Kick-off: desktop CNC router

Schools, model makers and small workshops ask us for a three-axis CNC router that stands on a bench and cuts wood, plastics and light aluminium. We plan 120 a year.

**Work**
- Tool travel of at least 450 mm across, 340 mm fore and aft and 100 mm up and down.
- Stock of 500 x 380 mm, up to 100 mm high and 15 kg, laid centrally. Customers fit and skim their own sacrificial boards.
- Cutting force at the tool's tip reaches 200 N.
- Feeds of 50 mm/s in the plane and 30 mm/s vertically.
- Position within 0.2 mm over the travel.

**Surroundings**
- Dry cutting indoors; chips fall everywhere and must not stop the machine.
- Bench space 800 mm wide, 1,000 mm deep and 800 mm high, with everything that moves at its furthest.
- At most 85 kg, so that two people can lift it.
- If power fails, the tool must not sink into the work.
- A customer must be able to change a motor with hand tools, without soldering.

**What it must fit**
- The customer's 52 mm spindle, 4 kg with its clamp. The clamp takes four M5 screws on 27 x 72 mm. The spindle's axis is 40 mm ahead of the clamp's seat, and the cutter ends 73 mm below the lower screws.
- Our existing control box: three two-phase motor channels at 36 V and up to 2.8 A, a 48 V spindle supply and 24 V switch inputs. Its six leads end in GX16 round plugs.

**Cost and making**
Parts and labour should stay under 2,500 euros, without spindle and control box. We are a small machine shop. There is no money for moulds or casting patterns, and two fitters assemble everything with hand tools.

**Design reasoning**

**1. Loads to design for**

The governing case is 200 N at the cutter's tip, far below the guides that hold it. The table carries 15 kg of work and the tool plate 4 kg of spindle. A stalled motor pushes much harder than any cut, so stops and screw supports must bear the stall; the supports are still to be worked out.

**2. The table moves and the gantry stands still**

A moving gantry would save depth. But its plates alone weigh about 21 kg, stand 500 mm high on their bearings, and would need a third moving cable run. A fixed gantry is dowelled and bolted to the base with six M8 screws a side. Its price is depth: a 430 mm table travelling 380 mm sweeps 810 mm. With the rear motor the machine needs 891 mm, which the bench allows.

**3. Aluminium plate, bolted**

Castings need patterns, so the frame is milled 6061-T6 plate. Steel is too heavy: table, beam and the four base plates hold 12.9 million mm³, which is 35 kg in aluminium and 101 kg in steel. Base plates and uprights are 20 mm thick, so that M6 screws and 6 mm dowels fit in their edges.

**4. Screws, not belts, move the slides**

A belt on a 20-tooth 3 mm pulley moves 60 mm a turn. At 0.6 N m it pulls 2π x 0.6 / 0.06 = 63 N, too little. A 12 mm ball screw with 5 mm lead gives 2π x 0.6 x 0.9 / 0.005 = about 675 N. Rolled C7 screws suffice: 0.05 mm per 300 mm is 0.08 mm over 500 mm. The longest, 711 mm between shoulders with a 9.8 mm core, whirls near 15.1 x 10⁷ x 9.8 / 711² = 2,900 rpm; 50 mm/s needs 600 rpm.

| Axis | Force needed | Motor torque needed | Running torque assumed |
|---|---|---|---|
| Y | 200 N cut + 35 kg at 1 m/s² | 0.21 N m | 0.6 N m |
| X | 200 N cut + 10 kg at 1 m/s² | 0.20 N m | 0.6 N m |
| Z | 200 N pulling down + 52 N weight | 0.16 N m | 0.4 N m |

All three motors are the same 57 mm stepper, 2.8 A, with 1.2 N m holding torque. Z runs at two thirds of the current.

**5. Keeping the tool up without a brake**

Tool plate and spindle weigh 52 N. Driven 1:1, they turn the Z motor with 52 x 5 / 2π = 41 N mm, above its detent of about 36 N mm. A 20:30 belt stage lowers this to 28 N mm, so no brake is bought.

**6. Where the motors sit**

- Y drives directly through a jaw coupling. Its four pillars stand in seats reamed with the bearing unit's bore, which centres the motor.
- An X motor in line would stand 73 mm outside the upright and make the machine 781 mm wide. It would just fit, but in people's way. A 1:1 belt puts it behind the beam, 63 mm from the screw.
- The Z motor stands behind its screw at the same distance.

**7. One guide height for three axes**

Profiled rails carry more, but the cost aim decides for supported 10 mm round rails with open bushing blocks on X and Y. On Z the load overrules it. The Z blocks are 62 mm apart, so 200 N at the tip puts 200 x 231 / 62 / 2 = 373 N on each lower one, and the spindle adds 21 N: more than a bushing block's dynamic rating of about 370 N. Z therefore has 12 mm profiled rails with short blocks, rated at about 2,800 N. They are 13 mm high and stand on 17 mm aluminium packers, through which the rails' own M3 screws pass.

Rail and block thus stand 30 mm high on every axis, with the screw halfway. One nut housing therefore serves all three. The round rails and their blocks are ordered to our hole patterns.

Y has flanged bearing units bought for its end plates. X and Z have no such plates, so their supports are steel blocks milled to fit the 30 mm gap. A preloaded angular-contact pair holds the driven end; a 608 bearing floats at the other.

**8. A gantry that resists being pushed back**

With the tool at its lowest, 200 N at the tip loads the lower rib with 200 x (459 − 142) / 126 = 503 N. A 14 mm beam alone, spanning 660 mm, would bend 0.37 mm under a central 200 N. Two ribs, 117 x 15 mm, stand edge-on behind it; the lower one bends 0.022 mm under its 503 N. The same push pulls the beam's upper half forward with 503 − 200 = 303 N. Were the beam screwed to the ribs only at 264 mm either side of the middle, only beam and rails would resist that between the screws. Even at its full height the beam alone would bend 0.37 x 303 / 200 x (528 / 660)³ = 0.29 mm. A cut that pulls the tip forward is worse: it draws the lower half off its rib with 503 N, for 0.29 x 503 / 303 = 0.48 mm. Eight more M6 screws, at 53 and 158 mm either side of the middle, therefore tie the beam to both ribs. The upper rib bends 0.022 x 303 / 503 = 0.013 mm, the lower one 0.022 mm either way. Between screws 106 mm apart the beam adds 0.48 x (106 / 528)³ = 0.004 mm at the lower rib and 0.002 mm at the upper. The tip, 191 mm below the lower rib, gives way by 0.026 + (0.026 + 0.015) x 191 / 126 = 0.088 mm.

**9. Chips and the table's underside**

The Y screw and rails lie under three sheet covers. The table stands on two risers, 54 mm wide, which run in the 61.5 mm gaps between covers. Under the covers, a cross plate joins blocks, nut and risers. It is 20 mm thick between its seats and 10 mm at the blocks and nut.

The table's top is plain, to bear a sacrificial board. The lower switch stops the cutter about 8 mm above the table, so a board must be thicker than that to be skimmed. M6 threads at 50 mm pitch in the side and rear edges take clamps or a board's cleats.

**10. Ends of travel**

Normally closed roller switches open first. Behind them, Y meets rubber buffers; on X and Z, screw heads on the moving plate run into the bearing supports. In a stall each of the two buffers at either end of Y would take 675 N, over 8 N/mm² on its rubber: Y needs larger ones or solid stops.

**11. Cables**

Each motor lead ends in an M8 plug in a clip. The X chain carries Z motor, spindle and switch cables; the Z chain carries the spindle cable. A 24 x 13 mm duct in the right upright takes these and the X motor's cable down into the base, whose rear plate holds six GX16 sockets.

**How the pieces are made**

- Plates, ribs, rail bearers, rail packers, risers, cleats, gussets, switch holders, nut housings, dogs: milled 6061-T6, anodised; edge holes drilled in jigs.
- Screw supports and bearing caps: milled C45, nickel plated, because walls round the bearings are thin. Each bearing seat is cut in one setting with its foot or outline.
- Motor pillars and bearing spacers: turned.
- Covers, duct lid, tray, panel and chain bracket: laser-cut 5052 sheet, bent where needed at an inside radius of one thickness.
- Pulley covers, guards and socket saddle: sintered PA12, which needs no mould.
- Switch board: two-layer FR4.
- Bought: motors, screws, rails, blocks, bearings, belts, chains, switches, plugs.

**Order of assembly**

1. Rear plate, side members, rail bearers, Y rails and blocks.
2. Y screw and motor, then the front plate.
3. Socket panel with its soldered harness, and the Y switches.
4. Cross plate, risers, centre and left covers.
5. Left upright, ribs, right upright, X motor, beam.
6. X rails, screw and belt.
7. Carriage plate, screwed on before the Z rails' packers cover its screws; then Z drive and tool plate.
8. Chains and harness, duct lid, right cover, table, gantry cover.

For service, the gantry cover comes off to reach the X motor. Its belt passes round the pulley in a 6 mm relief.

**Check against the brief**

- Travel: met, 492 x 372 x about 119 mm between switches (asked: 450 x 340 x 100).
- Stock: met; table 562 x 430 mm, about 126 mm under the raised cutter. The cutter does not reach the rear 25 mm of a piece 380 mm deep, nor the outer 4 mm at each side of one 500 mm wide.
- Sacrificial boards: met from about 10 mm thick; thinner ones cannot be skimmed.
- 15 kg of work: met if central. The loaded table's weight and a 200 N plunge at a front corner of the stock put 86 + 50 + 136 + 43 = 315 N on a Y block, under its dynamic rating of about 370 N. So loaded it lasts 50 x (370 / 315)³ = 81 km; the life wanted must be asked.
- 4 kg spindle: met; it adds about 21 N to a Z block.
- 200 N at the tip: met on Z, not shown on X. Each lower Z block carries 373 + 21 = 394 N, under its dynamic rating of about 2,800 N. A sideways cut puts 200 x 254 / 98 / 2 = 259 N across an X block and 113 N off its rail, with 25 N of weight 306 N in all. Open blocks bear less than 370 N that way: get the maker's figure, or give X profiled rails.
- Feeds: to be tested; they rest on the assumed torque at 600 rpm, which the motor's curve must first confirm.
- 0.2 mm: to be tested. Beam and ribs let the tip give way by 0.088 mm under 200 N, and the screws' lead error may take 0.08 mm, together 0.17 mm. The sinking of the table's corner under 200 N, the give of guides and uprights and the nuts' play come on top. Only 0.03 mm is left for them; work them out before release and, if they exceed it, stiffen the parts or preload the nuts.
- Tool stays up: to be tested, 28 against about 36 N mm, also with power cut in mid-plunge; if it sinks, Z needs a brake.
- Bench space: met, 715 x 891 x about 702 mm (allowed: 800 x 1,000 x 800).
- Mass: estimated at 76 kg; to be weighed.
- Chips: to be tested. Only Y is covered; X and Z rely on seals and wipers, and get bellows if they clog.
- Motor change: met; keys and a spanner free the motors, M8 plugs their leads.
- Spindle clamp: met, M5 slots on 27 x 72 mm.
- Control box: six GX16 sockets for its six plugs; their pins must be checked against the box.
- Cost: not costed; to be held against 2,500 euros before release. Round rails, rolled screws, shared parts and the missing brake serve it; rails made to order and the profiled ones for Z work against it.

Still open: the steppers run without encoders, so a lost step goes unnoticed; the buyer must say if homing before each job is enough. A stall of up to 1,350 N against the work can dent the shafts of X and Y; each lower X block would carry 1,350 x 340 / 172 / 2 = 1,334 N. X and Y need less current or stronger rails. The X motor's temperature in its closed box is to be tested; too hot, the box needs vents.

design.py (build123d, millimetres) builds the pieces and their assembly, and ends with product, the parts list, where each made piece names the folder of its shop programs. Part 1 of 3:

FILE: design.py
"""Fixed-gantry desktop CNC router: table Y, carriage X, tool plate Z; three steppers, ball screws, supported round rails and, on Z, profiled ones."""
import math
from collections import Counter, defaultdict
from functools import cache

from build123d import *


RIGHT, LEFT, REAR, FRONT, UP, DOWN = (1, 0, 0), (-1, 0, 0), (0, 1, 0), (0, -1, 0), (0, 0, 1), (0, 0, -1)
BOTH = (1, -1)

# Metric screws: pitch, tap drill, clearance hole, counterbore, ISO 4762 head and key
PITCH = {2: 0.4, 2.5: 0.45, 3: 0.5, 4: 0.7, 5: 0.8, 6: 1, 8: 1.25}
CORE = {2: 1.6, 2.5: 2.05, 3: 2.5, 4: 3.3, 5: 4.2, 6: 5, 8: 6.8}
CLEAR = {2: 2.4, 2.5: 2.9, 3: 3.4, 4: 4.5, 5: 5.5, 6: 6.6, 8: 9}
COUNTERBORE = {2.5: 5, 3: 6.5, 4: 7.5, 5: 9.5, 6: 11, 8: 14}
HEAD = {2: (3.8, 1.5), 2.5: (4.5, 2), 3: (5.5, 2.5), 4: (7, 3), 5: (8.5, 4), 6: (10, 5), 8: (13, 6)}
FLAT_HEAD = {3: (6.72, 2), 6: (13.44, 4)}  # ISO 10642 head and key
DOWEL_D, DOWEL_L, PRESS, SLIP = 6, 16, 5.98, 6.02  # ISO 2338 dowels and their reamers
DOWEL_SLOT, DOWEL_DEPTH = (SLIP + 1, SLIP, SLIP / 2), DOWEL_L / 2 + 1  # the second dowel of a pair stands in a slot
LEAD_IN, REAM_STOCK = 0.5, 0.15
SQUEEZE = 0.2  # rubber grommets are this much larger, a side, than their holes
SHEET = 1.5

# Where the slides stand, and their travel
X0, Y0 = -2.5, 26
X_HALF, Y_HALF, Z_DOWN, Z_UP = 250, 190, 80, 45

# Guides: supported 10 mm round rail with open ball-bushing blocks, ordered to these sizes; stock SBR10 is a little wider and has other holes
STACK = 30  # rail seat to block face; the ball screw lies halfway
RAIL_W, RAIL_FOOT, SHAFT_D, SHAFT_H = 26, 3.5, 10, 17
RAIL_ROWS, RAIL_PITCH = 20, 99
LONG_RAIL, SHORT_RAIL = 660, 225
BLOCK_W, BLOCK_L, BLOCK_H, BLOCK_HOLES = 30, 30, 22, (21, 20)

# Z guides: profiled rail MGN12 with short blocks MGN12C, 13 high together, on packers that bring them to the same height
PROFILE_W, PROFILE_H, PROFILE_PITCH, PROFILE_SINK = 12, 8, 25, 4.5
Z_BLOCK_W, Z_BLOCK_L, Z_BLOCK_H, Z_BLOCK_HOLES, Z_BLOCK_THREAD, Z_BLOCK_SINK = 27, 34.7, 10, (20, 15), 3.5, 4
PACKER_W, PACKER_T, PACKER_SCREW = 26, STACK - 13, 30
Z_RAIL_HOLES = [(0, k * PROFILE_PITCH) for k in range(-4, 5)]

# Ball screw 1205, its nut in the outline of the miniature SFK 12 series; stations along it count from the fixed support's outer face
SCREW_D, LEAD, JOURNAL = 12, 5, 8
NUT_D, NUT_L, NUT_FLANGE_D, NUT_FLANGE_T, NUT_FLATS, NUT_PCD = 24, 28, 40, 6, 25, 32
HOUSING_W, HOUSING_ENDS, HOUSING_HOLES = 40, (-14, 20), (27, 16)
THRUST_D, THRUST_W, THRUST_SEAT, SHOULDER_D = 19, 6, 13, 15  # matched pair of 719/8 bearings, which clamping the outer rings preloads
FLOAT_D, FLOAT_W = 22, 7  # 608 bearing
SPACER_D, SPACER_L = 11, 5.5
CAP_T, CAP_H, CAP_HOLES, CAP_BORE, CAP_SINK, CAP_GAP = 4, 27, (15, 20), 11.5, 2.5, 0.4
LOCK_NUT_L, DRIVE_END = 6.5, 11
EAR_TOP, SUPPORT_POCKET = 6, 4
X_SUPPORT = dict(width=54, boss=27, base=STACK / 2 + SUPPORT_POCKET, screw=6, span=40, sink=8.5)
Z_SUPPORT = dict(width=46, boss=22, base=STACK / 2, screw=5, span=34, sink=5.5)
X_FIXED_T, Z_FIXED_T, FLOAT_T = 17, 16, 13
FLANGE_SQ, FLANGE_D, FLANGE_PCD, PILOT_D, FLANGE_SINK = 35, 43, 35, 28, 4  # the FK08 and FF10 support units of Y
FLANGE_FIXED_T, FLANGE_FIXED_L, FLANGE_LID, FLANGE_FLOAT_T, FLANGE_FLOAT_L = 9, 23, 3, 7, 12
BUFFER_D, BUFFER_L, BUFFER_STUD = 10, 15, 10  # Y ends on rubber buffers
STOP_M, STOP_L, STOP_OFFSET = 5, 8, 9  # X and Z end on screw heads that meet the supports beside the ball screw

# NEMA 23 stepper; HTD 3M belt stages, 20:20 on X and 20:30 on Z
MOTOR_SQ, MOTOR_L, MOTOR_FLANGE, MOTOR_HOLES, MOTOR_HOLE, MOTOR_PILOT = 57, 63, 7, 47.14, 5.2, 38.1
MOTOR_RELIEF, MOTOR_BEVEL = 9.5, 2.5
MOTOR_SHAFT, MOTOR_SHAFT_L, SHAFT_FLAT, MOTOR_LEAD = 6.35, 24, 2.7, (34.5, -54.5)
PULLEY_TEETH, Z_PULLEY_TEETH, PULLEY_L, PULLEY_SET, PULLEY_HUB, PULLEY_FLANGE = 20, 30, 18, 15, 14, 23
BELT_PITCH, BELT_LINE, BELT_BACK, BELT_W, BELT_CENTRES = 3, 0.38, 1.25, 9, 63
PILLAR_D, Y_PILLAR_L, X_PILLAR_L = 12, 60, 25
PILLAR_GRIP, PILLAR_SEAT, SPIGOT_D, SPIGOT_L = 9, 9, 8.97, 4  # the pillars are tapped at both ends; those of Y stand in reamed seats
COUPLING_D, COUPLING_L, COUPLING_HUB, COUPLING_AT = 20, 25, 8, 14

# Base
BASE_W, BASE_D, BASE_H, WALL = 660, 726, 112, 20
INNER_X, INNER_Y = BASE_W / 2 - WALL, BASE_D / 2 - WALL
END_SCREW_X, END_SCREW_Z, END_DOWEL_Z = INNER_X + WALL / 2, (26, 85), 56
Y_AXIS_Z = 39
BEARER_W, BEARER_H = 34, Y_AXIS_Z - STACK / 2
BEARER_SCREWS, BEARER_DOWELS, BEARER_SINK = (-270, -70, 70, 270), (-215, 215), 14
Y_RAIL_X = INNER_X - BEARER_W / 2
COVER_Z, COVER_SLOPE, COVER_LIP = 109, 8, 22  # middle of the sheet at its highest
COVER_L, CENTRE_EDGE, SIDE_EDGE, SIDE_TOP = 2 * INNER_Y - 1, 117, 180, INNER_X - 0.5
CENTRE_SCREWS, SIDE_SCREWS = (20, 84.5), (212.5, 277)
CLEAT_T, CLEAT_Z, CLEAT_INSET, CLEAT_SCREW_Z = 12, 78, 6, 86
CLEAT_Y, CENTRE_CLEAT_SCREW, SIDE_CLEAT_SCREWS = INNER_Y - CLEAT_T / 2, 52, (200, 292)
REST_Y, REST_Z, REST_D, REST_L = (-170, 0, 170), 103.1, 8, 8  # spacers under the side covers' outer edges
SOCKET_X, SOCKET_Z, SOCKET_PITCH = 229, 39, 30  # six GX16 sockets under the right side cover
SOCKET_WINDOW, SOCKET_RECESS, RECESS_DEPTH, PANEL_SCREWS = (88, 54, 10), (110, 68, 8.5), 10.5, (97, 54)
SOCKET_HOLE, SOCKET_FLATS = 16.2, 15.2
BUSH_AT, BUSH_D = (-36, 20), 11  # passes the Y motor's plug
MOTOR_CABLE, SPINDLE_CABLE, SIGNAL_CABLE, SWITCH_LEAD_D = 4.5, 5, 4, 2

# Each motor's lead ends in an M8 plug, held in a clip beside the motor; the harness ends in its socket
PLUG_D, PLUG_L, PLUG_NOSE, LEAD_SOCKET_L, PLUG_CLIP_AT, PLUG_CLIP_REACH = 10, 22, 6, 26, 10, 10
X_PLUG_Z, Y_PLUG_AT, Z_PLUG_RUN, Z_PLUG_TURN, Z_PLUG_SPACER = 418, (72, 18), 24, 12, 7

# Table
TABLE_W, TABLE_D, TABLE_T, TABLE_TOP = 562, 430, 20, 138
RISER_X, RISER_W, RISER_L, TABLE_SCREW_Y = 148.5, 54, 2 * (INNER_Y - Y_HALF - BUFFER_L), 119
WORK_M, WORK_GRIP, WORK_PITCH, WORK_SIDE, WORK_REAR = 6, 12, 50, 9, 11  # threads in the side and rear edges, for work clamps, a fence or a spoil board's cleats
CROSS_W, CROSS_D, CROSS_T, CROSS_Z, Y_BLOCK_Y = 618, 180, 10, Y_AXIS_Z + STACK / 2, 70
CROSS_BELLY, CROSS_SEAT = 10, (HOUSING_W + 4, CROSS_D + 40, 10)  # the plate is this much thicker between the seats of the blocks and the nut
CROSS_SEATS = [(s * (Y_RAIL_X - BLOCK_W / 2 - 2 + CROSS_SEAT[0] / 2), 0) for s in (-1, 0, 1)]
CROSS_WINDOWS, CROSS_WINDOW = [(s * 73, 0) for s in BOTH], (70, 130, 12)  # only between the risers, where the table stiffens the plate
RISER_H = TABLE_TOP - TABLE_T - CROSS_Z - CROSS_T
RISER_POCKET, RISER_FLOOR, RISER_SCREWS, RISER_DOWEL_Y, TABLE_DOWEL_X = (42, 204, 11), 10, (20, 150), 40, 16

# Gantry
GANTRY_H, UPRIGHT_FRONT, UPRIGHT_TOP_REAR = 505, 119, 231
FOOT_SCREWS = [(y, z) for y in (162, 241, 320) for z in (13, 85)]
FOOT_SINK, FOOT_DOWELS = 3, [(200, 50), (280, 50)]
BEAM_T, BEAM_BOTTOM, BEAM_DOWEL_Z = 14, 297, 485
BEAM_Y, X_AXIS_Z, X_RAIL_SPAN = UPRIGHT_FRONT - BEAM_T, 396, 172
X_AXIS_Y, X_CLEAR = BEAM_Y - STACK / 2, 578
RIB_T, RIB_D, RIB_Z = 15, 117, (X_AXIS_Z - 63, X_AXIS_Z + 63)
RIB_SCREW_Y, RIB_DOWEL_Y, BEAM_SCREW_X = (142, 178, 218), 160, (264, BASE_W / 2 + WALL / 2)
BEAM_TIE_X = (53, 158)  # more screws into the ribs, which keep the beam from bending off them
RIB_REAR, SHELF_Z = UPRIGHT_FRONT + RIB_D, RIB_Z[1] + RIB_T / 2
X_POCKETS = [(-296, (20, 60, 4.5)), (297.5, (25, 60, 4.5))]
X_HOOD_X, X_HOOD_L, X_HOOD_W, X_HOOD_FEET, X_HOOD_SCREWS, X_HOOD_FOOT = 325.5, 27, 31, 46, (16, 38), 3.5
X_BELT_X, X_BELT_WINDOW = 323, (14, 26, 4.5)
X_MOTOR_Y, X_MOTOR_SLIDE, WASHER_D, WASHER_T = X_AXIS_Y + BELT_CENTRES, 4, 12, 1.6
X_BELT_RELIEF, X_RELIEF_DEPTH = (40, 32, 6), 6
LID_L, LID_FRONT, LID_TOP, LID_SCREW_X = BASE_W - 1, 198, 484, (-280, -95, 95, 280)
DUCT_Y, DUCT_Z, DUCT, DUCT_DEPTH, DUCT_PITCH = 198, 226, (24, 304, 5.5), 13, 5.5  # passes the harness's M8 sockets behind the side member and the lower rib
DUCT_LID_Z, DUCT_LID_T, DUCT_REBATE, DUCT_REBATE_DEPTH, DUCT_LID_HOLES = 219, 2, (46, 210, 5.5), 2.1, (34, 130)
DUCT_WINDOW_Z, DUCT_WINDOW, DUCT_EXIT_Z = 88, (27, 28, 4.5), 90  # high enough for a socket to turn up into the duct
SHELF_HOLE_X, SHELF_HOLE, CHAIN_LANE = 33, (24, 36, 6), 11
TRAY_X, TRAY_Y, TRAY_Z, TRAY_BOTTOM, TRAY_SCREWS = 195, (178, 262), 86.65, 72, [(222, 78), (254, 78)]
TIE_X, TIE_SPAN, TIE_HOLE = 295, 23, 5

# Carriage and tool plate
PLATE_W, PLATE_T, PLATE_SINK = 152, 13, 5
CARRIAGE_BACK = BEAM_Y - STACK
CARRIAGE_FACE, CARRIAGE_Z = CARRIAGE_BACK - PLATE_T, (295, 546)
X_BLOCK_X, Z_RAIL_X, Z_BLOCK_Z, Z_NUT_Z = 49, 60, (391, 453), 419
Z_AXIS_Y, Z_FIXED_TOP = CARRIAGE_FACE - STACK / 2, 517
Z_RAIL_Z, Z_MOTOR_Y = CARRIAGE_Z[0] + SHORT_RAIL / 2 - 1.5, Z_AXIS_Y + BELT_CENTRES  # the rails reach 1.5 below the plate, so that the blocks stay on them at the lower stop
Z_BELT_Z, Z_BELT_WINDOW, Z_POCKET = 534, (34, 14, 4.5), (60, 32, 4.5)
TOP_T, TOP_D, TOP_SCREW_X, Z_MOTOR_SLIDE = 7, 80, 42, 8
TOP_Z, TOP_MID, TOP_REAR, CARRIAGE_MID = CARRIAGE_Z[1] + TOP_T, CARRIAGE_Z[1] + TOP_T / 2, CARRIAGE_FACE + TOP_D, CARRIAGE_FACE + PLATE_T / 2
TOP_SLOT_AT, TOP_SLOT, TOP_SLOT_X = (50, 95), (23, 11, 3.5), (56, 45)
GUSSET_T, GUSSET_BOTTOM = 6, 512
GUSSET_SCREWS = [(134, TOP_MID), (CARRIAGE_MID, TOP_MID), (CARRIAGE_MID, 516.5)]
Z_HOOD_BOTTOM, Z_HOOD_W, Z_HOOD_D, Z_HOOD_FEET, Z_HOOD_FOOT, Z_HOOD_SCREW = 522, 53, 43, 71, 6, (31.5, 526)
BELT_GUARD_W, BELT_GUARD_REAR, BELT_GUARD_Z, BELT_GUARD_WALL = 35, 127, (524.8, CARRIAGE_Z[1] - 0.4), 2
BELT_GUARD_SCREW, BELT_GUARD_FOOT = (22, 531), (8, 4, 11)
TOOL_BACK = CARRIAGE_FACE - STACK
TOOL_FACE, TOOL_Z, TOOL_FOOT_W, TOOL_TAPER_Z = TOOL_BACK - PLATE_T, (282, 470), 127, 370
CLAMP_SLOTS, CLAMP_SLOT = [(s * 13.5, z) for s in BOTH for z in (295, 367)], (CLEAR[5], 12.5, CLEAR[5] / 2)  # M5 spindle clamp on 27 x 72
CLAMP_RECESS, CLAMP_SINK = (10, 17, 5), 5.5  # its screw heads or nuts lie sunk in the back, and pass over the floating support
TOOL_TIP = (X0, TOOL_FACE - 40, TOOL_Z[0] - 60)  # of the user's 52 mm spindle
STOP_R = HEAD[STOP_M][0] / 2
X_STOPS = [(s * (X_CLEAR / 2 - X_HALF - STOP_R), X_AXIS_Z + STOP_OFFSET) for s in BOTH]
Z_STOPS = [(STOP_OFFSET, Z_FIXED_TOP - Z_FIXED_T - Z_UP - STOP_R), (STOP_OFFSET, CARRIAGE_Z[0] + FLOAT_T + Z_DOWN + STOP_R)]

# Limit switches and their dogs
SWITCH_L, SWITCH_T, SWITCH_BACK, SWITCH_TOP, SWITCH_HOLES, SWITCH_LEAD = 20, 6.4, -4.5, 6, 9.5, -3.2
LEVER_PIN, ROLLER_AT, ROLLER_R, LEVER_SWING = (-7, 7.2), (22.5, 12.3), 2.4, 9.6  # the lever as it stands free
PRETRAVEL, OVERTRAVEL = 3, 1.5  # at the roller: the switch opens after the first, give or take 1, and its dog lifts it on by the second
SWITCH_STANDOFF = ROLLER_AT[1] + ROLLER_R - PRETRAVEL - OVERTRAVEL
DOG_L, DOG_D, DOG_T, DOG_RAMP, DOG_TRACK, DOG_SLOT_Y, DOG_SCREWS = 41, 42, 4.5, 10, 7, 36, 14
DOG_TOE, DOG_SLOT = 0.5, (DOG_SCREWS + 8.5, CLEAR[4], CLEAR[4] / 2)
X_DOG_X, X_DOG_Y, Y_DOG_X, Y_DOG_Y = 304.5, CARRIAGE_BACK + 1, INNER_X - 7, (CROSS_D - DOG_L) / 2
X_SWITCH_X, X_SWITCH_Z = 21, GANTRY_H + DOG_T + SWITCH_STANDOFF
Y_SWITCH_Y, Y_SWITCH_Z = 293, CROSS_Z + CROSS_T + DOG_T + SWITCH_STANDOFF
HOLDER_T, HOLDER_SINK, HOLDER_Y, HOLDER_Z, HOLDER_SCREWS = 6, 5, (268, 304), (66, 84), [(275, 78), (291.5, 71.5)]
Z_SWITCH_Y, Z_SWITCH_Z = CARRIAGE_BACK + SWITCH_BACK, {1: 481, -1: 329}
Z_DOG_L, Z_DOG_T, Z_DOG_RAMP, Z_DOG_END, Z_DOG_SCREWS = 25, 5, 4, {1: 463, -1: 381}, (7, 13)
GUARD_L, GUARD_SCREW = 19, 15
GROOVE_X, GROOVE_W, GROOVE_DEPTH, GROOVE_TOP, GROOVE_DROP, LEAD_RUN_Z = 26.5, 7, 2.6, 506, 8, 520
CLIP_Y, CLIP_Z, CLIP_REACH, MOTOR_CLIP_AT = (-200, -30, 140), 88.5, 7, (160, 15)
BOARD_AT, BOARD_SIZE, BOARD_T, BOARD_GAP = (-54, 530.5), (42, 29), 1.6, 6
BOARD_HOLES = [(-16.5, -10), (16.5, 10)]
BOARD_PLUGS = {"J1": (-14, 7.5), "J2": (-3, 7.5), "J3": (7.5, 7.5), "J4": (-4.5, -7.5), "J5": (10, -7.5)}

# Drag chains; start is the fixed pin, gap the distance between the runs, reach the moving pin's place along the first run;
# catch is where the slots of a bar's snap hooks begin and end, and their width; step sinks the round end of a cheek
X_CHAIN = dict(pitch=18, high=23, wide=49, wall=2.4, pin=8, bar=13, bend=33, links=21, gap=70.5, reach=-21, along=LEFT, across=UP, foot=1, catch=(4.5, 13.5, 2), step=0.5)
Z_CHAIN = dict(pitch=20, high=18, wide=34, wall=2, pin=6, bar=19.2, bend=46, links=15, gap=55, reach=-121, along=UP, across=FRONT, foot=44, catch=(0, 6.5, 1.2), step=0)
X_CHAIN["start"] = (-11, 171.5, SHELF_Z + X_CHAIN["foot"] + X_CHAIN["high"] / 2)
Z_CHAIN["start"] = (X0 + 50, 64.5, TOP_Z + Z_CHAIN["foot"])
CHAIN_PLAY, CHAIN_SLACK, CHAIN_FLOOR = 0.15, 2, 2
X_END_SCREWS, Z_FOOT_SCREWS, Z_END_SCREWS = (26, 14), [(18.5, 8), (12, 7)], [(56.5, 463), (43, 454)]
XT30, XT30_AT = (10.2, 5.2, 12.4), (51, 446.5)  # the spindle's socket and the place of its mouth
SADDLE_W, SADDLE_Z, SADDLE_T, SADDLE_GAP, SADDLE_BITE = 25, (450.5, 467), 7.5, 0.3, 0.4
BRACKET_T, BRACKET_X, BRACKET_REAR, BRACKET_BOTTOM, BRACKET_SCREW_X = 2, (-56, 47), 196, 544, (-40, 30)
BRACKET_TIP, BRACKET_HEEL = 22, 10
BRACKET_Z = X_CHAIN["start"][2] + X_CHAIN["gap"] + X_CHAIN["high"] / 2 + 0.5


# ---------------------------------------------------------------- places and features

def at(origin, z=UP, x=None):
    return Location(Plane(origin, x_dir=x, z_dir=z))


def on(way, level, points):
    """Places on the face that looks along way and lies at level; points give the other two coordinates."""
    k = [abs(w) for w in way].index(1)
    return [at((*p[:k], level, *p[k:]), way) for p in points]


def grid(across, along, centres=((0, 0),)):
    return [(a + i * across / 2, b + j * along / 2) for a, b in centres for i in BOTH for j in BOTH]


def mirrored(points):
    return [(s * a, b) for s in BOTH for a, b in points]


def within(frames, places):
    return [f * p for f in frames for p in places]


def rail_holes(length):
    n = int(length / 2 // RAIL_PITCH)
    return [(s * RAIL_ROWS / 2, k * RAIL_PITCH) for s in BOTH for k in range(-n, n + 1)]


def on_slope(high_x, x, y, lift):
    """A place on a cover that falls away from high_x, lift above the middle of the sheet."""
    slope = math.copysign(COVER_SLOPE, x - high_x)
    return Pos(x, y, cover_height(x - high_x)) * Rot(0, slope, 0) * Pos(0, 0, lift)


def cover_height(run):
    return COVER_Z - abs(run) * math.tan(math.radians(COVER_SLOPE))


@cache
def turned(*outline):
    """A solid of revolution about z from (radius, z) corners."""
    with BuildPart() as part:
        with BuildSketch(Plane.XZ):
            with BuildLine():
                Polyline(*outline, close=True)
            make_face()
        revolve(axis=Axis.Z)
    return part.part


def holes(places, *steps, lead_in=0):
    """Stepped holes, (diameter, depth) from the mouth inward."""
    outline, top = [(0, 0)], lead_in
    if lead_in:
        outline.append((steps[0][0] / 2 + lead_in, 0))
    for d, depth in steps:
        outline += [(d / 2, -top), (d / 2, -depth)]
        top = depth
    with Locations(*places):
        add(turned(*outline, (0, -top)), mode=Mode.SUBTRACT)


def thread_steps(m, grip):
    thread = math.ceil(2 * (grip + 1.5 * PITCH[m])) / 2
    return (m, thread), (CORE[m], thread + 2 * PITCH[m])


def tapped(m, grip, places):
    """Blind threads for screws that go in by grip."""
    holes(places, *thread_steps(m, grip))


def counterbored(m, sink, through, places):
    holes(places, (COUNTERBORE[m], sink), (CLEAR[m], through))


def countersunk(m, through, places):
    holes(places, (CLEAR[m], through), lead_in=(FLAT_HEAD[m][0] - CLEAR[m]) / 2)


def dowel_holes(d, places):
    depth = DOWEL_DEPTH if d == SLIP else DOWEL_L / 2
    holes(places, (d, depth), (DOWEL_D - REAM_STOCK, depth + 1), lead_in=LEAD_IN)


def block(x, y, z, mode=Mode.ADD):
    """A box between the given limits."""
    with Locations((sum(x) / 2, sum(y) / 2, sum(z) / 2)):
        Box(*(abs(b - a) for a, b in (x, y, z)), mode=mode)


def pockets(way, level, centres, size, depth):
    """Pockets or slots in the face that looks along way; size is two lengths and the corner radius."""
    a, b, r = size
    k = [abs(w) for w in way].index(1)
    with BuildSketch((Plane.YZ.offset(level), Plane.XZ.offset(-level), Plane.XY.offset(level))[k]) as sketch:
        with Locations(*centres):
            if min(a, b) > 2 * r:
                RectangleRounded(a, b, r)
            else:
                SlotOverall(max(a, b), 2 * r, rotation=90 * (b > a))
    extrude(sketch.sketch, amount=depth, dir=-Vector(way), mode=Mode.SUBTRACT)


def dowel_pair(way, level, points, slot):
    """A hole for the first dowel, and for the second a slot along the line between them."""
    dowel_holes(SLIP, on(way, level, points[:1]))
    pockets(way, level, points[1:], slot, DOWEL_DEPTH)


def folded(plane, line, t):
    """The section of a sheet whose middle follows line, bent at an inside radius of one thickness."""
    with BuildSketch(plane) as sketch:
        with BuildLine():
            FilletPolyline(*line, radius=1.5 * t)
        trace(line_width=t)
    return sketch.sketch


def pm(size):
    return -size / 2, size / 2


FLANGE_HOLES = grid(FLANGE_PCD / math.sqrt(2), FLANGE_PCD / math.sqrt(2))
MOTOR_GRID = grid(MOTOR_HOLES, MOTOR_HOLES)
NUT_HOLES = grid(NUT_PCD * math.cos(math.radians(30)), NUT_PCD * math.sin(math.radians(30)))
END_SCREWS = mirrored([(END_SCREW_X, z) for z in END_SCREW_Z])
CLEAT_SCREWS = mirrored([(x, CLEAT_SCREW_Z) for x in (CENTRE_CLEAT_SCREW, *SIDE_CLEAT_SCREWS)])
SOCKETS = [(i * SOCKET_PITCH, j * SOCKET_PITCH / 2) for j in (-1, 1) for i in (-1, 0, 1)]
BEAM_SCREWS = mirrored([(x, z) for x in (*BEAM_TIE_X, *BEAM_SCREW_X) for z in RIB_Z])
X_RAIL_Z = [X_AXIS_Z + s * X_RAIL_SPAN / 2 for s in BOTH]
X_BLOCKS = mirrored([(X_BLOCK_X, z) for z in X_RAIL_Z])
Y_BLOCKS = mirrored([(Y_RAIL_X, s * Y_BLOCK_Y) for s in BOTH])
Z_BLOCKS = mirrored([(Z_RAIL_X, z) for z in Z_BLOCK_Z])
CARRIAGE_SCREWS = grid(*BLOCK_HOLES[::-1], X_BLOCKS) + grid(*HOUSING_HOLES[::-1], [(0, X_AXIS_Z)])
CROSS_SCREWS = grid(*BLOCK_HOLES, Y_BLOCKS) + grid(*HOUSING_HOLES)
TOOL_SCREWS, Z_BLOCK_SCREWS = grid(*HOUSING_HOLES, [(0, Z_NUT_Z)]), grid(*Z_BLOCK_HOLES, Z_BLOCKS)
CROSS_SINK = 4.2
RISERS = mirrored([(RISER_X, 0)])
BEARER_PINS, BEAM_PINS = [(y, BEARER_H / 2) for y in BEARER_DOWELS], mirrored([(BEAM_SCREW_X[1], BEAM_DOWEL_Z)])
RISER_PINS, RISER_SLOT = [(0, s * RISER_DOWEL_Y) for s in BOTH], (SLIP, SLIP + 1, SLIP / 2)
RESTS = [(y, REST_Z) for y in REST_Y]
Y_PILLARS = [(x, Y_AXIS_Z + z) for x, z in MOTOR_GRID]
X_PLUG_AT = (DUCT_Y + 1.5 * DUCT_PITCH - PLUG_CLIP_REACH, X_PLUG_Z)
Z_PLUG_CLIP = Pos(TOP_SLOT_X[0], TOP_SLOT_AT[1], CARRIAGE_Z[1]) * Rot(0, 0, -Z_PLUG_TURN) * at((PLUG_CLIP_REACH, Z_PLUG_RUN, 0), DOWN, LEFT)
DUCT_LID_SCREWS = grid(*DUCT_LID_HOLES, [(DUCT_Y, DUCT_LID_Z)])
X_FIXED_X, X_FLOAT_X, Z_FLOAT_Z = (X_CLEAR + X_FIXED_T) / 2, -(X_CLEAR + FLOAT_T) / 2, CARRIAGE_Z[0] + FLOAT_T / 2
X_SUPPORT_SCREWS = [(x, X_AXIS_Z + s * X_SUPPORT["span"] / 2) for x in (X_FIXED_X, X_FLOAT_X) for s in BOTH]
Z_FIXED_SCREWS = mirrored([(Z_SUPPORT["span"] / 2, Z_FIXED_TOP - Z_FIXED_T / 2)])
Z_FLOAT_SCREWS = mirrored([(X_SUPPORT["span"] / 2, Z_FLOAT_Z)])
X_DOG_SCREWS = mirrored([(X_DOG_X + s * DOG_SCREWS / 2, X_DOG_Y + DOG_SLOT_Y) for s in BOTH])
Y_DOG_SCREWS = [(Y_DOG_X - DOG_SLOT_Y, e * Y_DOG_Y + s * DOG_SCREWS / 2) for e in BOTH for s in BOTH]
Z_DOG_HOLES = [(TOOL_FACE + PLATE_T / 2, z - e * d) for e, z in Z_DOG_END.items() for d in Z_DOG_SCREWS]
X_SWITCH_SCREWS = mirrored([(X_SWITCH_X + s * SWITCH_HOLES / 2, X_SWITCH_Z) for s in BOTH])
Y_SWITCH_SCREWS = [(Y_SWITCH_Y + s * SWITCH_HOLES / 2, Y_SWITCH_Z) for s in BOTH]
Z_SWITCH_SCREWS = [(Z_SWITCH_Y, z + d) for e, z in Z_SWITCH_Z.items() for d in (*pm(SWITCH_HOLES), -e * (SWITCH_L / 2 + GUARD_SCREW))]
BOARD_SCREWS = [(BOARD_AT[0] - u, BOARD_AT[1] + v) for u, v in BOARD_HOLES]
X_FOOT_SCREWS = [(X_CHAIN["start"][0] + X_END_SCREWS[0], X_CHAIN["start"][1] + s * X_END_SCREWS[1]) for s in BOTH]
X_TOP_SCREWS = [(X_CHAIN["start"][0] - X_CHAIN["reach"] - X0 + X_END_SCREWS[0], y) for _, y in X_FOOT_SCREWS]
Z_FOOT_HOLES = [(Z_CHAIN["start"][0] - X0 + s * x, Z_CHAIN["start"][1] + y) for y, x in Z_FOOT_SCREWS for s in BOTH]
Z_HOOD_SCREWS = mirrored([Z_HOOD_SCREW, (Z_HOOD_SCREW[0], TOP_MID)])
UNDER_SHEET = SHEET / 2 / math.cos(math.radians(COVER_SLOPE))
CENTRE_LINE = [(-CENTRE_EDGE, cover_height(CENTRE_EDGE) - COVER_LIP), (-CENTRE_EDGE, cover_height(CENTRE_EDGE)), (0, COVER_Z),
               (CENTRE_EDGE, cover_height(CENTRE_EDGE)), (CENTRE_EDGE, cover_height(CENTRE_EDGE) - COVER_LIP)]
SIDE_LINE = [(SIDE_EDGE, cover_height(SIDE_TOP - SIDE_EDGE) - COVER_LIP), (SIDE_EDGE, cover_height(SIDE_TOP - SIDE_EDGE)), (SIDE_TOP, COVER_Z)]
LID_LINE = [(LID_FRONT + SHEET / 2, SHELF_Z + 0.5), (LID_FRONT + SHEET / 2, LID_TOP - SHEET / 2),
            (RIB_REAR + SHEET / 2, LID_TOP - SHEET / 2), (RIB_REAR + SHEET / 2, RIB_Z[0] - RIB_T / 2)]
BRACKET_LINE = [(TOP_REAR + BRACKET_T / 2, BRACKET_BOTTOM), (TOP_REAR + BRACKET_T / 2, BRACKET_Z + BRACKET_T / 2), (BRACKET_REAR, BRACKET_Z + BRACKET_T / 2)]
BRACKET_CORNER = [(BRACKET_X[0], BRACKET_REAR), (BRACKET_X[0], TOP_REAR + BRACKET_HEEL), (BRACKET_X[1] - BRACKET_TIP, BRACKET_REAR)]


# ---------------------------------------------------------------- base

def end_plate_features(out):
    """What both end plates have; y = 0 is the inner face, out the way to the outer one."""
    outer, inner = (0, out, 0), (0, -out, 0)
    block(pm(BASE_W), (0, out * WALL), (0, BASE_H))
    holes(on(outer, out * WALL, END_SCREWS), (CLEAR[6], WALL))
    holes(on(outer, out * WALL, [(0, Y_AXIS_Z)]), (PILOT_D, WALL), lead_in=LEAD_IN)
    tapped(3, 10 - FLANGE_FLOAT_T + FLANGE_SINK, on(outer, out * WALL, [(x, Y_AXIS_Z + z) for x, z in FLANGE_HOLES]))
    tapped(5, 20 - CLEAT_T, on(inner, 0, CLEAT_SCREWS))
    dowel_holes(PRESS if out > 0 else SLIP, on(inner, 0, mirrored([(END_SCREW_X, END_DOWEL_Z)])))


def make_front_plate():
    with BuildPart() as part:
        end_plate_features(-1)
    return part.part


def make_rear_plate():
    with BuildPart() as part:
        end_plate_features(1)
        # The pillars' seats are reamed in one setting with the support's bore, and so centre the motor on the screw
        holes(on(REAR, WALL, Y_PILLARS), (PILLAR_SEAT, SPIGOT_L + 0.5), (PILLAR_SEAT - REAM_STOCK, SPIGOT_L + 1.5), (CLEAR[5], WALL), lead_in=LEAD_IN)
        # The sockets end flush with the outer face, on a panel that comes off from outside
        pockets(REAR, WALL, [(SOCKET_X, SOCKET_Z)], SOCKET_RECESS, RECESS_DEPTH)
        pockets(REAR, WALL, [(SOCKET_X, SOCKET_Z)], SOCKET_WINDOW, WALL)
        holes(on(FRONT, 0, grid(*PANEL_SCREWS, [(SOCKET_X, SOCKET_Z)])), (3, WALL - RECESS_DEPTH))
        tapped(3, 8 - SHEET, on(FRONT, 0, [MOTOR_CLIP_AT, Y_PLUG_AT]))
        holes(on(REAR, WALL, [BUSH_AT]), (BUSH_D, WALL), lead_in=LEAD_IN)
    return part.part


def side_member_features(hand):
    """What both side members have; x = 0 is the inner face."""
    outer, inner = (hand, 0, 0), (-hand, 0, 0)
    block((0, hand * WALL), pm(2 * INNER_Y), (0, BASE_H))
    for end in BOTH:
        tapped(6, 30 - WALL, on((0, end, 0), end * INNER_Y, [(hand * WALL / 2, z) for z in END_SCREW_Z]))
        dowel_holes(SLIP if end > 0 else PRESS, on((0, end, 0), end * INNER_Y, [(hand * WALL / 2, END_DOWEL_Z)]))
    holes(on(outer, hand * WALL, FOOT_SCREWS), (8, WALL))
    dowel_holes(PRESS, on(outer, hand * WALL, FOOT_DOWELS))
    tapped(6, 30 - BEARER_W + BEARER_SINK, on(inner, 0, [(y, BEARER_H / 2) for y in BEARER_SCREWS]))
    dowel_holes(PRESS, on(inner, 0, BEARER_PINS))
    tapped(3, 14 - REST_L, on(inner, 0, RESTS))


def make_left_side():
    with BuildPart() as part:
        side_member_features(-1)
    return part.part


def make_right_side():
    with BuildPart() as part:
        side_member_features(1)
        # Screws of the Y switch holders; the rear pair is sunk under the upright
        holes(on(RIGHT, WALL, [(-y, z) for y, z in HOLDER_SCREWS]), (CLEAR[4], WALL))
        counterbored(4, HOLDER_SINK, WALL, on(RIGHT, WALL, HOLDER_SCREWS))
        # The gantry's cables come in here
        pockets(RIGHT, WALL, [(DUCT_Y, DUCT_WINDOW_Z)], DUCT_WINDOW, WALL)
        tapped(3, 8 - SHEET, on(LEFT, 0, [(y, CLIP_Z) for y in CLIP_Y] + TRAY_SCREWS))
    return part.part


def make_rail_bearer():
    """Carries a Y rail along the side member"""
    with BuildPart() as part:
        block(pm(BEARER_W), pm(2 * INNER_Y - 2), (0, BEARER_H))
        tapped(3, 10 - RAIL_FOOT, on(UP, BEARER_H, rail_holes(LONG_RAIL)))
        counterbored(6, BEARER_SINK, BEARER_W, on(LEFT, -BEARER_W / 2, [(y, BEARER_H / 2) for y in BEARER_SCREWS]))
        dowel_pair(RIGHT, BEARER_W / 2, BEARER_PINS, DOWEL_SLOT)
    return part.part


def make_centre_cleat():
    """Carries one end of the centre cover"""
    half = CENTRE_EDGE - CLEAT_INSET
    with BuildPart() as part:
        with BuildSketch(Plane.XZ):
            eaves = cover_height(half) - UNDER_SHEET
            Polygon((-half, CLEAT_Z), (half, CLEAT_Z), (half, eaves), (0, COVER_Z - UNDER_SHEET), (-half, eaves), align=None)
        extrude(amount=CLEAT_T / 2, both=True)
        holes(on(FRONT, -CLEAT_T / 2, mirrored([(CENTRE_CLEAT_SCREW, CLEAT_SCREW_Z)])), (CLEAR[5], CLEAT_T))
        tapped(3, 8 - SHEET, [on_slope(0, s * x, 0, -SHEET / 2) for s in BOTH for x in CENTRE_SCREWS])
    return part.part


def make_side_cleat():
    """Carries one end of a side cover"""
    low, high = SIDE_EDGE + CLEAT_INSET, SIDE_TOP - CLEAT_INSET
    with BuildPart() as part:
        with BuildSketch(Plane.XZ):
            Polygon((low, CLEAT_Z), (high, CLEAT_Z), *[(x, cover_height(SIDE_TOP - x) - UNDER_SHEET) for x in (high, low)], align=None)
        extrude(amount=CLEAT_T / 2, both=True)
        holes(on(FRONT, -CLEAT_T / 2, [(x, CLEAT_SCREW_Z) for x in SIDE_CLEAT_SCREWS]), (CLEAR[5], CLEAT_T))
        tapped(3, 8 - SHEET, [on_slope(SIDE_TOP, x, 0, -SHEET / 2) for x in SIDE_SCREWS])
    return part.part


CENTRE_COVER_SCREWS = [on_slope(0, s * x, e * CLEAT_Y, SHEET / 2) for s in BOTH for e in BOTH for x in CENTRE_SCREWS]
SIDE_COVER_SCREWS = [on_slope(SIDE_TOP, x, e * CLEAT_Y, SHEET / 2) for e in BOTH for x in SIDE_SCREWS]


def make_centre_cover():
    """A roof over the Y screw that sheds chips into the two gaps."""
    with BuildPart() as part:
        extrude(folded(Plane.XZ, CENTRE_LINE, SHEET), amount=COVER_L / 2, both=True)
        holes(within(CENTRE_COVER_SCREWS, [Pos(0, 0, 1)]), (CLEAR[3], SHEET + 2))
    return part.part


def make_side_cover():
    with BuildPart() as part:
        extrude(folded(Plane.XZ, SIDE_LINE, SHEET), amount=COVER_L / 2, both=True)
        holes(within(SIDE_COVER_SCREWS, [Pos(0, 0, 1)]), (CLEAR[3], SHEET + 2))
    return part.part


def make_socket_panel():
    """Six GX16 cut-outs with flats"""
    with BuildSketch() as cut_out:
        Circle(SOCKET_HOLE / 2)
        Rectangle(SOCKET_FLATS, SOCKET_HOLE + 1, mode=Mode.INTERSECT)
    with BuildPart() as part:
        with BuildSketch():
            RectangleRounded(SOCKET_RECESS[0] - 1, SOCKET_RECESS[1] - 1, SOCKET_RECESS[2])
            with Locations(*SOCKETS):
                add(cut_out.sketch, mode=Mode.SUBTRACT)
            with GridLocations(*PANEL_SCREWS, 2, 2):
                Circle(CLEAR[3] / 2, mode=Mode.SUBTRACT)
        extrude(amount=SHEET)
    return part.part


TRAY_LINE = [(TRAY_X, TRAY_Z), (INNER_X - SHEET / 2, TRAY_Z), (INNER_X - SHEET / 2, TRAY_BOTTOM)]
TRAY_HOLES = on(LEFT, INNER_X - SHEET, TRAY_SCREWS)
TIE_HOLES = on(UP, TRAY_Z + SHEET / 2, [(TIE_X, DUCT_Y + s * (TIE_SPAN + 1) / 2) for s in BOTH])


def make_cable_tray():
    """Keeps the gantry's cables above the moving cross plate"""
    with BuildPart() as part:
        extrude(folded(Plane.XZ.offset(-TRAY_Y[0]), TRAY_LINE, SHEET), amount=TRAY_Y[1] - TRAY_Y[0], dir=REAR)
        holes(TRAY_HOLES, (CLEAR[3], SHEET))
        holes(TIE_HOLES, (TIE_HOLE, SHEET))
    return part.part


def make_switch_holder():
    """Carries a Y switch inside the right side member"""
    with BuildPart() as part:
        block(pm(HOLDER_T), HOLDER_Y, HOLDER_Z)
        holes(on(RIGHT, HOLDER_T / 2, HOLDER_SCREWS), (4, HOLDER_T))
        holes(on(RIGHT, HOLDER_T / 2, Y_SWITCH_SCREWS), (2, HOLDER_T))
    return part.part


# ---------------------------------------------------------------- table

def make_cross_plate():
    """Joins the Y blocks, the nut and the risers under the covers"""
    with BuildPart() as part:
        block(pm(CROSS_W), pm(CROSS_D), (-CROSS_BELLY, CROSS_T))
        pockets(DOWN, -CROSS_BELLY, CROSS_SEATS, CROSS_SEAT, CROSS_BELLY)
        pockets(UP, CROSS_T, CROSS_WINDOWS, CROSS_WINDOW, CROSS_T + CROSS_BELLY)
        counterbored(4, CROSS_SINK, CROSS_T, on(UP, CROSS_T, CROSS_SCREWS))
        tapped(6, 20 - RISER_FLOOR, on(UP, CROSS_T, grid(*RISER_SCREWS, RISERS)))
        tapped(4, 12 - DOG_T, on(UP, CROSS_T, Y_DOG_SCREWS))
        dowel_holes(PRESS, on(UP, CROSS_T, grid(2 * RISER_X, 2 * RISER_DOWEL_Y)))
    return part.part


def make_riser():
    with BuildPart() as part:
        block(pm(RISER_W), pm(RISER_L), (0, RISER_H))
        pockets(UP, RISER_H, [(0, 0)], RISER_POCKET, RISER_H - RISER_FLOOR)
        holes(on(DOWN, 0, grid(*RISER_SCREWS)), (CLEAR[6], RISER_FLOOR))
        holes(on(DOWN, 0, RISER_PINS[:1]), (SLIP, RISER_FLOOR), lead_in=LEAD_IN)
        pockets(DOWN, 0, RISER_PINS[1:], RISER_SLOT, DOWEL_DEPTH)
        tapped(8, 14, on(UP, RISER_H, [(0, s * TABLE_SCREW_Y) for s in BOTH]))
        dowel_holes(PRESS, on(UP, RISER_H, [(TABLE_DOWEL_X, TABLE_SCREW_Y)]))
        for end in BOTH:
            tapped(4, BUFFER_STUD, on((0, end, 0), end * RISER_L / 2, [(0, RISER_H / 2)]))
    return part.part


TABLE_SINK, TABLE_DOWELS = 9, [(x + TABLE_DOWEL_X, TABLE_SCREW_Y) for x, _ in RISERS]


def work_threads(count):
    return [((k - (count - 1) / 2) * WORK_PITCH, TABLE_T / 2) for k in range(count)]


def make_table():
    """The top is plain, to be skimmed or to bear a spoil board; clamps, cleats and a fence are screwed to the edges."""
    with BuildPart() as part:
        block(pm(TABLE_W), pm(TABLE_D), (0, TABLE_T))
        counterbored(8, TABLE_SINK, TABLE_T, on(UP, TABLE_T, grid(2 * RISER_X, 2 * TABLE_SCREW_Y)))
        dowel_pair(DOWN, 0, TABLE_DOWELS, DOWEL_SLOT)
        for hand in BOTH:
            tapped(WORK_M, WORK_GRIP, on((hand, 0, 0), hand * TABLE_W / 2, work_threads(WORK_SIDE)))
        tapped(WORK_M, WORK_GRIP, on(REAR, TABLE_D / 2, work_threads(WORK_REAR)))
    return part.part


# ---------------------------------------------------------------- gantry

RIB_SCREWS = [(y, z) for y in RIB_SCREW_Y for z in RIB_Z]
X_MOTOR_SCREWS = [(X_MOTOR_Y + y, X_AXIS_Z + z) for y, z in MOTOR_GRID]
X_MOTOR_SLOTS, X_MOTOR_SLOT = [(y - X_MOTOR_SLIDE / 2 + 1, z) for y, z in X_MOTOR_SCREWS], (X_MOTOR_SLIDE + CLEAR[5], CLEAR[5], CLEAR[5] / 2)


def upright_features(hand):
    """What both uprights have; x = 0 is the inner face."""
    outer, inner = (hand, 0, 0), (-hand, 0, 0)
    with BuildSketch(Plane.YZ) as side:
        Polygon((UPRIGHT_FRONT, 0), (INNER_Y, 0), (INNER_Y, BASE_H), (UPRIGHT_TOP_REAR, GANTRY_H), (UPRIGHT_FRONT, GANTRY_H), align=None)
    extrude(side.sketch, amount=WALL, dir=outer)
    counterbored(8, FOOT_SINK, WALL, on(outer, hand * WALL, FOOT_SCREWS))
    holes(on(outer, hand * WALL, RIB_SCREWS), (CLEAR[6], WALL))
    dowel_pair(inner, 0, FOOT_DOWELS, DOWEL_SLOT)
    dowel_holes(SLIP if hand > 0 else PRESS, on(inner, 0, [(RIB_DOWEL_Y, z) for z in RIB_Z]))
    tapped(6, 25 - BEAM_T, on(FRONT, UPRIGHT_FRONT, [(hand * WALL / 2, z) for z in RIB_Z]))
    dowel_holes(PRESS, on(FRONT, UPRIGHT_FRONT, [(hand * WALL / 2, BEAM_DOWEL_Z)]))


def make_left_upright():
    with BuildPart() as part:
        upright_features(-1)
    return part.part


def make_right_upright():
    with BuildPart() as part:
        upright_features(1)
        # Slots of the X motor, which set the belt's tension
        pockets(RIGHT, WALL, X_MOTOR_SLOTS, X_MOTOR_SLOT, WALL)
        # Room to pass the belt round the end of the motor's pulley
        pockets(LEFT, 0, [(X_MOTOR_Y, X_AXIS_Z)], X_BELT_RELIEF, X_RELIEF_DEPTH)
        tapped(3, 8 - SHEET, on(LEFT, 0, [X_PLUG_AT]))
        # Cable duct, and the rebate of its lid
        pockets(LEFT, 0, [(DUCT_Y, DUCT_Z)], DUCT, DUCT_DEPTH)
        pockets(LEFT, 0, [(DUCT_Y, DUCT_LID_Z)], DUCT_REBATE, DUCT_REBATE_DEPTH)
        tapped(3, 8 - DUCT_LID_T, on(LEFT, DUCT_REBATE_DEPTH, DUCT_LID_SCREWS))
    return part.part


def make_duct_lid():
    """Screwed flush into the right upright's rebate, between the side member and the lower rib"""
    with BuildPart() as part:
        with BuildSketch():
            RectangleRounded(DUCT_REBATE[0] - 1, DUCT_REBATE[1] - 1, DUCT_REBATE[2])
        extrude(amount=DUCT_LID_T)
        countersunk(3, DUCT_LID_T, on(UP, DUCT_LID_T, grid(*DUCT_LID_HOLES)))
    return part.part


def rib_features():
    block(pm(BASE_W), (UPRIGHT_FRONT, RIB_REAR), pm(RIB_T))
    for hand in BOTH:
        tapped(6, 35 - WALL - WASHER_T, on((hand, 0, 0), hand * BASE_W / 2, [(y, 0) for y in RIB_SCREW_Y]))
        dowel_holes(PRESS if hand > 0 else SLIP, on((hand, 0, 0), hand * BASE_W / 2, [(RIB_DOWEL_Y, 0)]))
    tapped(6, 25 - BEAM_T, on(FRONT, UPRIGHT_FRONT, mirrored([(x, 0) for x in (*BEAM_TIE_X, BEAM_SCREW_X[0])])))
    tapped(3, 8 - SHEET, on(REAR, RIB_REAR, [(x, 0) for x in LID_SCREW_X]))


def make_lower_rib():
    with BuildPart() as part:
        rib_features()
    return part.part


def make_upper_rib():
    """Also the shelf of the X chain."""
    with BuildPart() as part:
        rib_features()
        pockets(UP, RIB_T / 2, [(SHELF_HOLE_X, X_CHAIN["start"][1])], SHELF_HOLE, RIB_T)
        tapped(3, 10 - X_CHAIN["foot"] - CHAIN_FLOOR, on(UP, RIB_T / 2, X_FOOT_SCREWS))
    return part.part


LID_SCREWS = on(REAR, RIB_REAR + SHEET, [(x, z) for x in LID_SCREW_X for z in RIB_Z])


def make_gantry_cover():
    """Guides the X chain with its front lip and closes the gantry's back."""
    with BuildPart() as part:
        extrude(folded(Plane.YZ, LID_LINE, SHEET), amount=LID_L / 2, both=True)
        holes(LID_SCREWS, (CLEAR[3], SHEET))
    return part.part


def make_beam():
    """y = 0 is the face that carries the rails."""
    with BuildPart() as part:
        block(pm(BASE_W + 2 * WALL), (0, BEAM_T), (BEAM_BOTTOM, GANTRY_H))
        for x, size in X_POCKETS:
            pockets(FRONT, 0, [(x, X_AXIS_Z)], size, SUPPORT_POCKET)
        pockets(FRONT, 0, [(X_BELT_X, X_AXIS_Z)], X_BELT_WINDOW, BEAM_T)
        holes(on(FRONT, 0, X_SUPPORT_SCREWS), (6, BEAM_T))
        countersunk(6, BEAM_T, on(FRONT, 0, BEAM_SCREWS))
        tapped(3, 10 - RAIL_FOOT, on(FRONT, 0, [(x, z + row) for z in X_RAIL_Z for row, x in rail_holes(LONG_RAIL)]))
        tapped(3, 10 - X_HOOD_FOOT, on(FRONT, 0, grid(*X_HOOD_SCREWS, [(X_HOOD_X, X_AXIS_Z)])))
        tapped(4, 12 - DOG_T, on(UP, GANTRY_H, [(x, y - BEAM_Y) for x, y in X_DOG_SCREWS]))
        dowel_pair(REAR, BEAM_T, BEAM_PINS, DOWEL_SLOT)
    return part.part


def make_x_pulley_cover():
    """z runs along the X screw, y = 0 lies on the beam."""
    high, bevel, wall = STACK - 1, 7, 1.7
    with BuildPart() as part:
        with BuildSketch() as outside:
            Rectangle(X_HOOD_W, high, align=(Align.CENTER, Align.MIN))
            chamfer(outside.vertices().group_by(Axis.Y)[-1], bevel)
            Rectangle(X_HOOD_FEET, X_HOOD_FOOT, align=(Align.CENTER, Align.MIN))
        extrude(amount=X_HOOD_L / 2, both=True)
        with BuildSketch(Plane.XY.offset(X_HOOD_L / 2 - wall)) as inside:
            Rectangle(X_HOOD_W - 2 * wall, high - wall, align=(Align.CENTER, Align.MIN))
            chamfer(inside.vertices().group_by(Axis.Y)[-1], bevel - 1)
        extrude(amount=-X_HOOD_L, mode=Mode.SUBTRACT)
        holes(on(REAR, X_HOOD_FOOT, grid(*X_HOOD_SCREWS[::-1])), (CLEAR[3], X_HOOD_FOOT))
    return part.part

def make_switch_dog():
    """Ramps along its front edge lift a switch's roller; the slot sets where."""
    with BuildPart() as part:
        block(pm(DOG_L), (0, DOG_D), (0, DOG_T))
        with BuildSketch(Plane.XZ):
            Polygon((DOG_L / 2 - DOG_RAMP, DOG_T), (DOG_L / 2, DOG_TOE), (DOG_L / 2, DOG_T), align=None)
            mirror(about=Plane.YZ)
        extrude(amount=-DOG_TRACK, mode=Mode.SUBTRACT)
        pockets(UP, DOG_T, [(0, DOG_SLOT_Y)], DOG_SLOT, DOG_T)
    return part.part


# ---------------------------------------------------------------- carriage and tool plate

GROOVE_Z = {e: z - e * (SWITCH_L / 2 + GROOVE_DROP) for e, z in Z_SWITCH_Z.items()}
GROOVES = [([(GROOVE_X, (GROOVE_Z[-1] + GROOVE_TOP) / 2)], (GROOVE_W, GROOVE_TOP - GROOVE_Z[-1], GROOVE_W / 2)),
           ([(PLATE_W / 2, z) for z in GROOVE_Z.values()], (PLATE_W - 2 * GROOVE_X + GROOVE_W, GROOVE_W, GROOVE_W / 2))]


def make_carriage_plate():
    """y = 0 is the face that carries the Z rails."""
    with BuildPart() as part:
        block(pm(PLATE_W), (0, PLATE_T), CARRIAGE_Z)
        pockets(FRONT, 0, [(0, CARRIAGE_Z[0])], Z_POCKET, SUPPORT_POCKET)
        pockets(FRONT, 0, [(0, Z_BELT_Z)], Z_BELT_WINDOW, PLATE_T)
        # The leads of the Z switches lie in open grooves in the back, between the X blocks and the nut, and lift out with their plugs
        for centres, size in GROOVES:
            pockets(REAR, PLATE_T, centres, size, GROOVE_DEPTH)
        counterbored(4, PLATE_SINK, PLATE_T, on(FRONT, 0, CARRIAGE_SCREWS))
        tapped(3, PACKER_SCREW - PACKER_T - PROFILE_H + PROFILE_SINK, on(FRONT, 0, mirrored([(Z_RAIL_X, Z_RAIL_Z + z) for _, z in Z_RAIL_HOLES])))
        tapped(3, 12 - Z_HOOD_FOOT, on(FRONT, 0, mirrored([Z_HOOD_SCREW])))
        holes(on(FRONT, 0, Z_FIXED_SCREWS), (5, PLATE_T))
        holes(on(FRONT, 0, Z_FLOAT_SCREWS), (6, PLATE_T))
        tapped(STOP_M, STOP_L, on(REAR, PLATE_T, X_STOPS))
        tapped(3, 10 - BELT_GUARD_FOOT[1], on(REAR, PLATE_T, mirrored([BELT_GUARD_SCREW])))
        tapped(2, 10 - SWITCH_T, on(REAR, PLATE_T, X_SWITCH_SCREWS))
        tapped(3, 12 - BOARD_GAP - BOARD_T, on(REAR, PLATE_T, BOARD_SCREWS))
        tapped(4, 14 - TOP_T, on(UP, CARRIAGE_Z[1], mirrored([(TOP_SCREW_X, PLATE_T / 2)])))
        tapped(2, 10 - SWITCH_T, on(RIGHT, PLATE_W / 2, [(y - CARRIAGE_FACE, z) for y, z in Z_SWITCH_SCREWS]))
        for hand in BOTH:
            tapped(3, 12 - GUSSET_T, on((hand, 0, 0), hand * PLATE_W / 2, [(PLATE_T / 2, GUSSET_SCREWS[2][1])]))
    return part.part


Z_MOTOR_SCREWS, Z_SLOT_AT = [(x, Z_MOTOR_Y + y) for x, y in MOTOR_GRID], (0, Z_MOTOR_Y - Z_MOTOR_SLIDE / 2 + 1)
Z_MOTOR_SLOT, Z_PILOT_SLOT = [(w, w + Z_MOTOR_SLIDE, w / 2) for w in (CLEAR[4], MOTOR_PILOT + 0.2)]


def make_top_plate():
    """The Z motor slides in its slots to tension the belt; z = 0 is the middle of the plate."""
    with BuildPart() as part:
        block(pm(PLATE_W), (CARRIAGE_FACE, TOP_REAR), pm(TOP_T))
        pockets(UP, TOP_T / 2, grid(MOTOR_HOLES, MOTOR_HOLES, [Z_SLOT_AT]), Z_MOTOR_SLOT, TOP_T)
        pockets(UP, TOP_T / 2, [Z_SLOT_AT], Z_PILOT_SLOT, TOP_T)
        pockets(UP, TOP_T / 2, [TOP_SLOT_AT], TOP_SLOT, TOP_T)
        holes(on(UP, TOP_T / 2, mirrored([(TOP_SCREW_X, CARRIAGE_MID)])), (CLEAR[4], TOP_T))
        holes(on(UP, TOP_T / 2, Z_FOOT_HOLES), (3, TOP_T))
        tapped(3, 12 - Z_PLUG_SPACER - SHEET, [Pos(0, 0, -TOP_MID) * Z_PLUG_CLIP])
        tapped(3, 12 - Z_HOOD_FOOT, on(FRONT, CARRIAGE_FACE, mirrored([(Z_HOOD_SCREW[0], 0)])))
        tapped(3, 8 - BRACKET_T, on(REAR, TOP_REAR, [(x, 0) for x in BRACKET_SCREW_X]))
        for hand in BOTH:
            tapped(3, 12 - GUSSET_T, on((hand, 0, 0), hand * PLATE_W / 2, [(y, 0) for y, _ in GUSSET_SCREWS[:2]]))
    return part.part


def make_rail_packer():
    """Brings a Z rail to its height; y = 0 lies on the carriage plate"""
    with BuildPart() as part:
        block(pm(PACKER_W), (0, PACKER_T), pm(SHORT_RAIL))
        holes(on(REAR, PACKER_T, Z_RAIL_HOLES), (CLEAR[3], PACKER_T))
    return part.part


def make_gusset():
    with BuildPart() as part:
        with BuildSketch(Plane.YZ):
            Polygon((CARRIAGE_FACE, GUSSET_BOTTOM), (CARRIAGE_BACK, GUSSET_BOTTOM), (TOP_REAR, CARRIAGE_Z[1] - 2), (TOP_REAR, TOP_Z), (CARRIAGE_FACE, TOP_Z), align=None)
        extrude(amount=GUSSET_T / 2, both=True)
        holes(on(RIGHT, GUSSET_T / 2, GUSSET_SCREWS), (CLEAR[3], GUSSET_T))
    return part.part


def make_z_pulley_cover():
    """y = 0 lies on the carriage plate, z = 0 is the open underside."""
    high, bevel, wall = TOP_Z - Z_HOOD_BOTTOM, 13.5, 3
    with BuildPart() as part:
        with BuildSketch() as outside:
            Rectangle(Z_HOOD_W, Z_HOOD_D, align=(Align.CENTER, Align.MAX))
            chamfer(outside.vertices().group_by(Axis.Y)[0], bevel)
            Rectangle(Z_HOOD_FEET, Z_HOOD_FOOT, align=(Align.CENTER, Align.MAX))
        extrude(amount=high)
        with BuildSketch() as inside:
            Rectangle(Z_HOOD_W - 2 * wall, Z_HOOD_D - wall, align=(Align.CENTER, Align.MAX))
            chamfer(inside.vertices().group_by(Axis.Y)[0], bevel - 2)
        extrude(amount=high - wall, mode=Mode.SUBTRACT)
        holes(on(FRONT, -Z_HOOD_FOOT, [(x, z - Z_HOOD_BOTTOM) for x, z in Z_HOOD_SCREWS]), (CLEAR[3], Z_HOOD_FOOT))
    return part.part


def make_belt_guard():
    """A trough under the top plate that keeps fingers and leads off the Z belt; y = 0 lies on the carriage's back"""
    (low, high), (reach, thick, tall), wall, deep = BELT_GUARD_Z, BELT_GUARD_FOOT, BELT_GUARD_WALL, BELT_GUARD_REAR - CARRIAGE_BACK
    with BuildPart() as part:
        block(pm(BELT_GUARD_W), (0, deep), (low, high))
        block(pm(BELT_GUARD_W + 2 * reach), (0, thick), (low, low + tall))
        block(pm(BELT_GUARD_W - 2 * wall), (0, deep - wall), (low + wall, high), Mode.SUBTRACT)
        holes(on(REAR, thick, mirrored([BELT_GUARD_SCREW])), (CLEAR[3], thick))
    return part.part


BRACKET_SCREWS = on(REAR, TOP_REAR + BRACKET_T, [(x, TOP_MID) for x in BRACKET_SCREW_X])


def make_chain_bracket():
    """Tows the X chain's moving end."""
    with BuildPart() as part:
        extrude(folded(Plane.YZ.offset(BRACKET_X[0]), BRACKET_LINE, BRACKET_T), amount=BRACKET_X[1] - BRACKET_X[0], dir=RIGHT)
        with BuildSketch(Plane.XY.offset(BRACKET_Z)):
            Polygon(*BRACKET_CORNER, align=None)
        extrude(amount=BRACKET_T, mode=Mode.SUBTRACT)
        holes(BRACKET_SCREWS, (CLEAR[3], BRACKET_T))
        holes(on(UP, BRACKET_Z + BRACKET_T, X_TOP_SCREWS), (CLEAR[3], BRACKET_T))
    return part.part
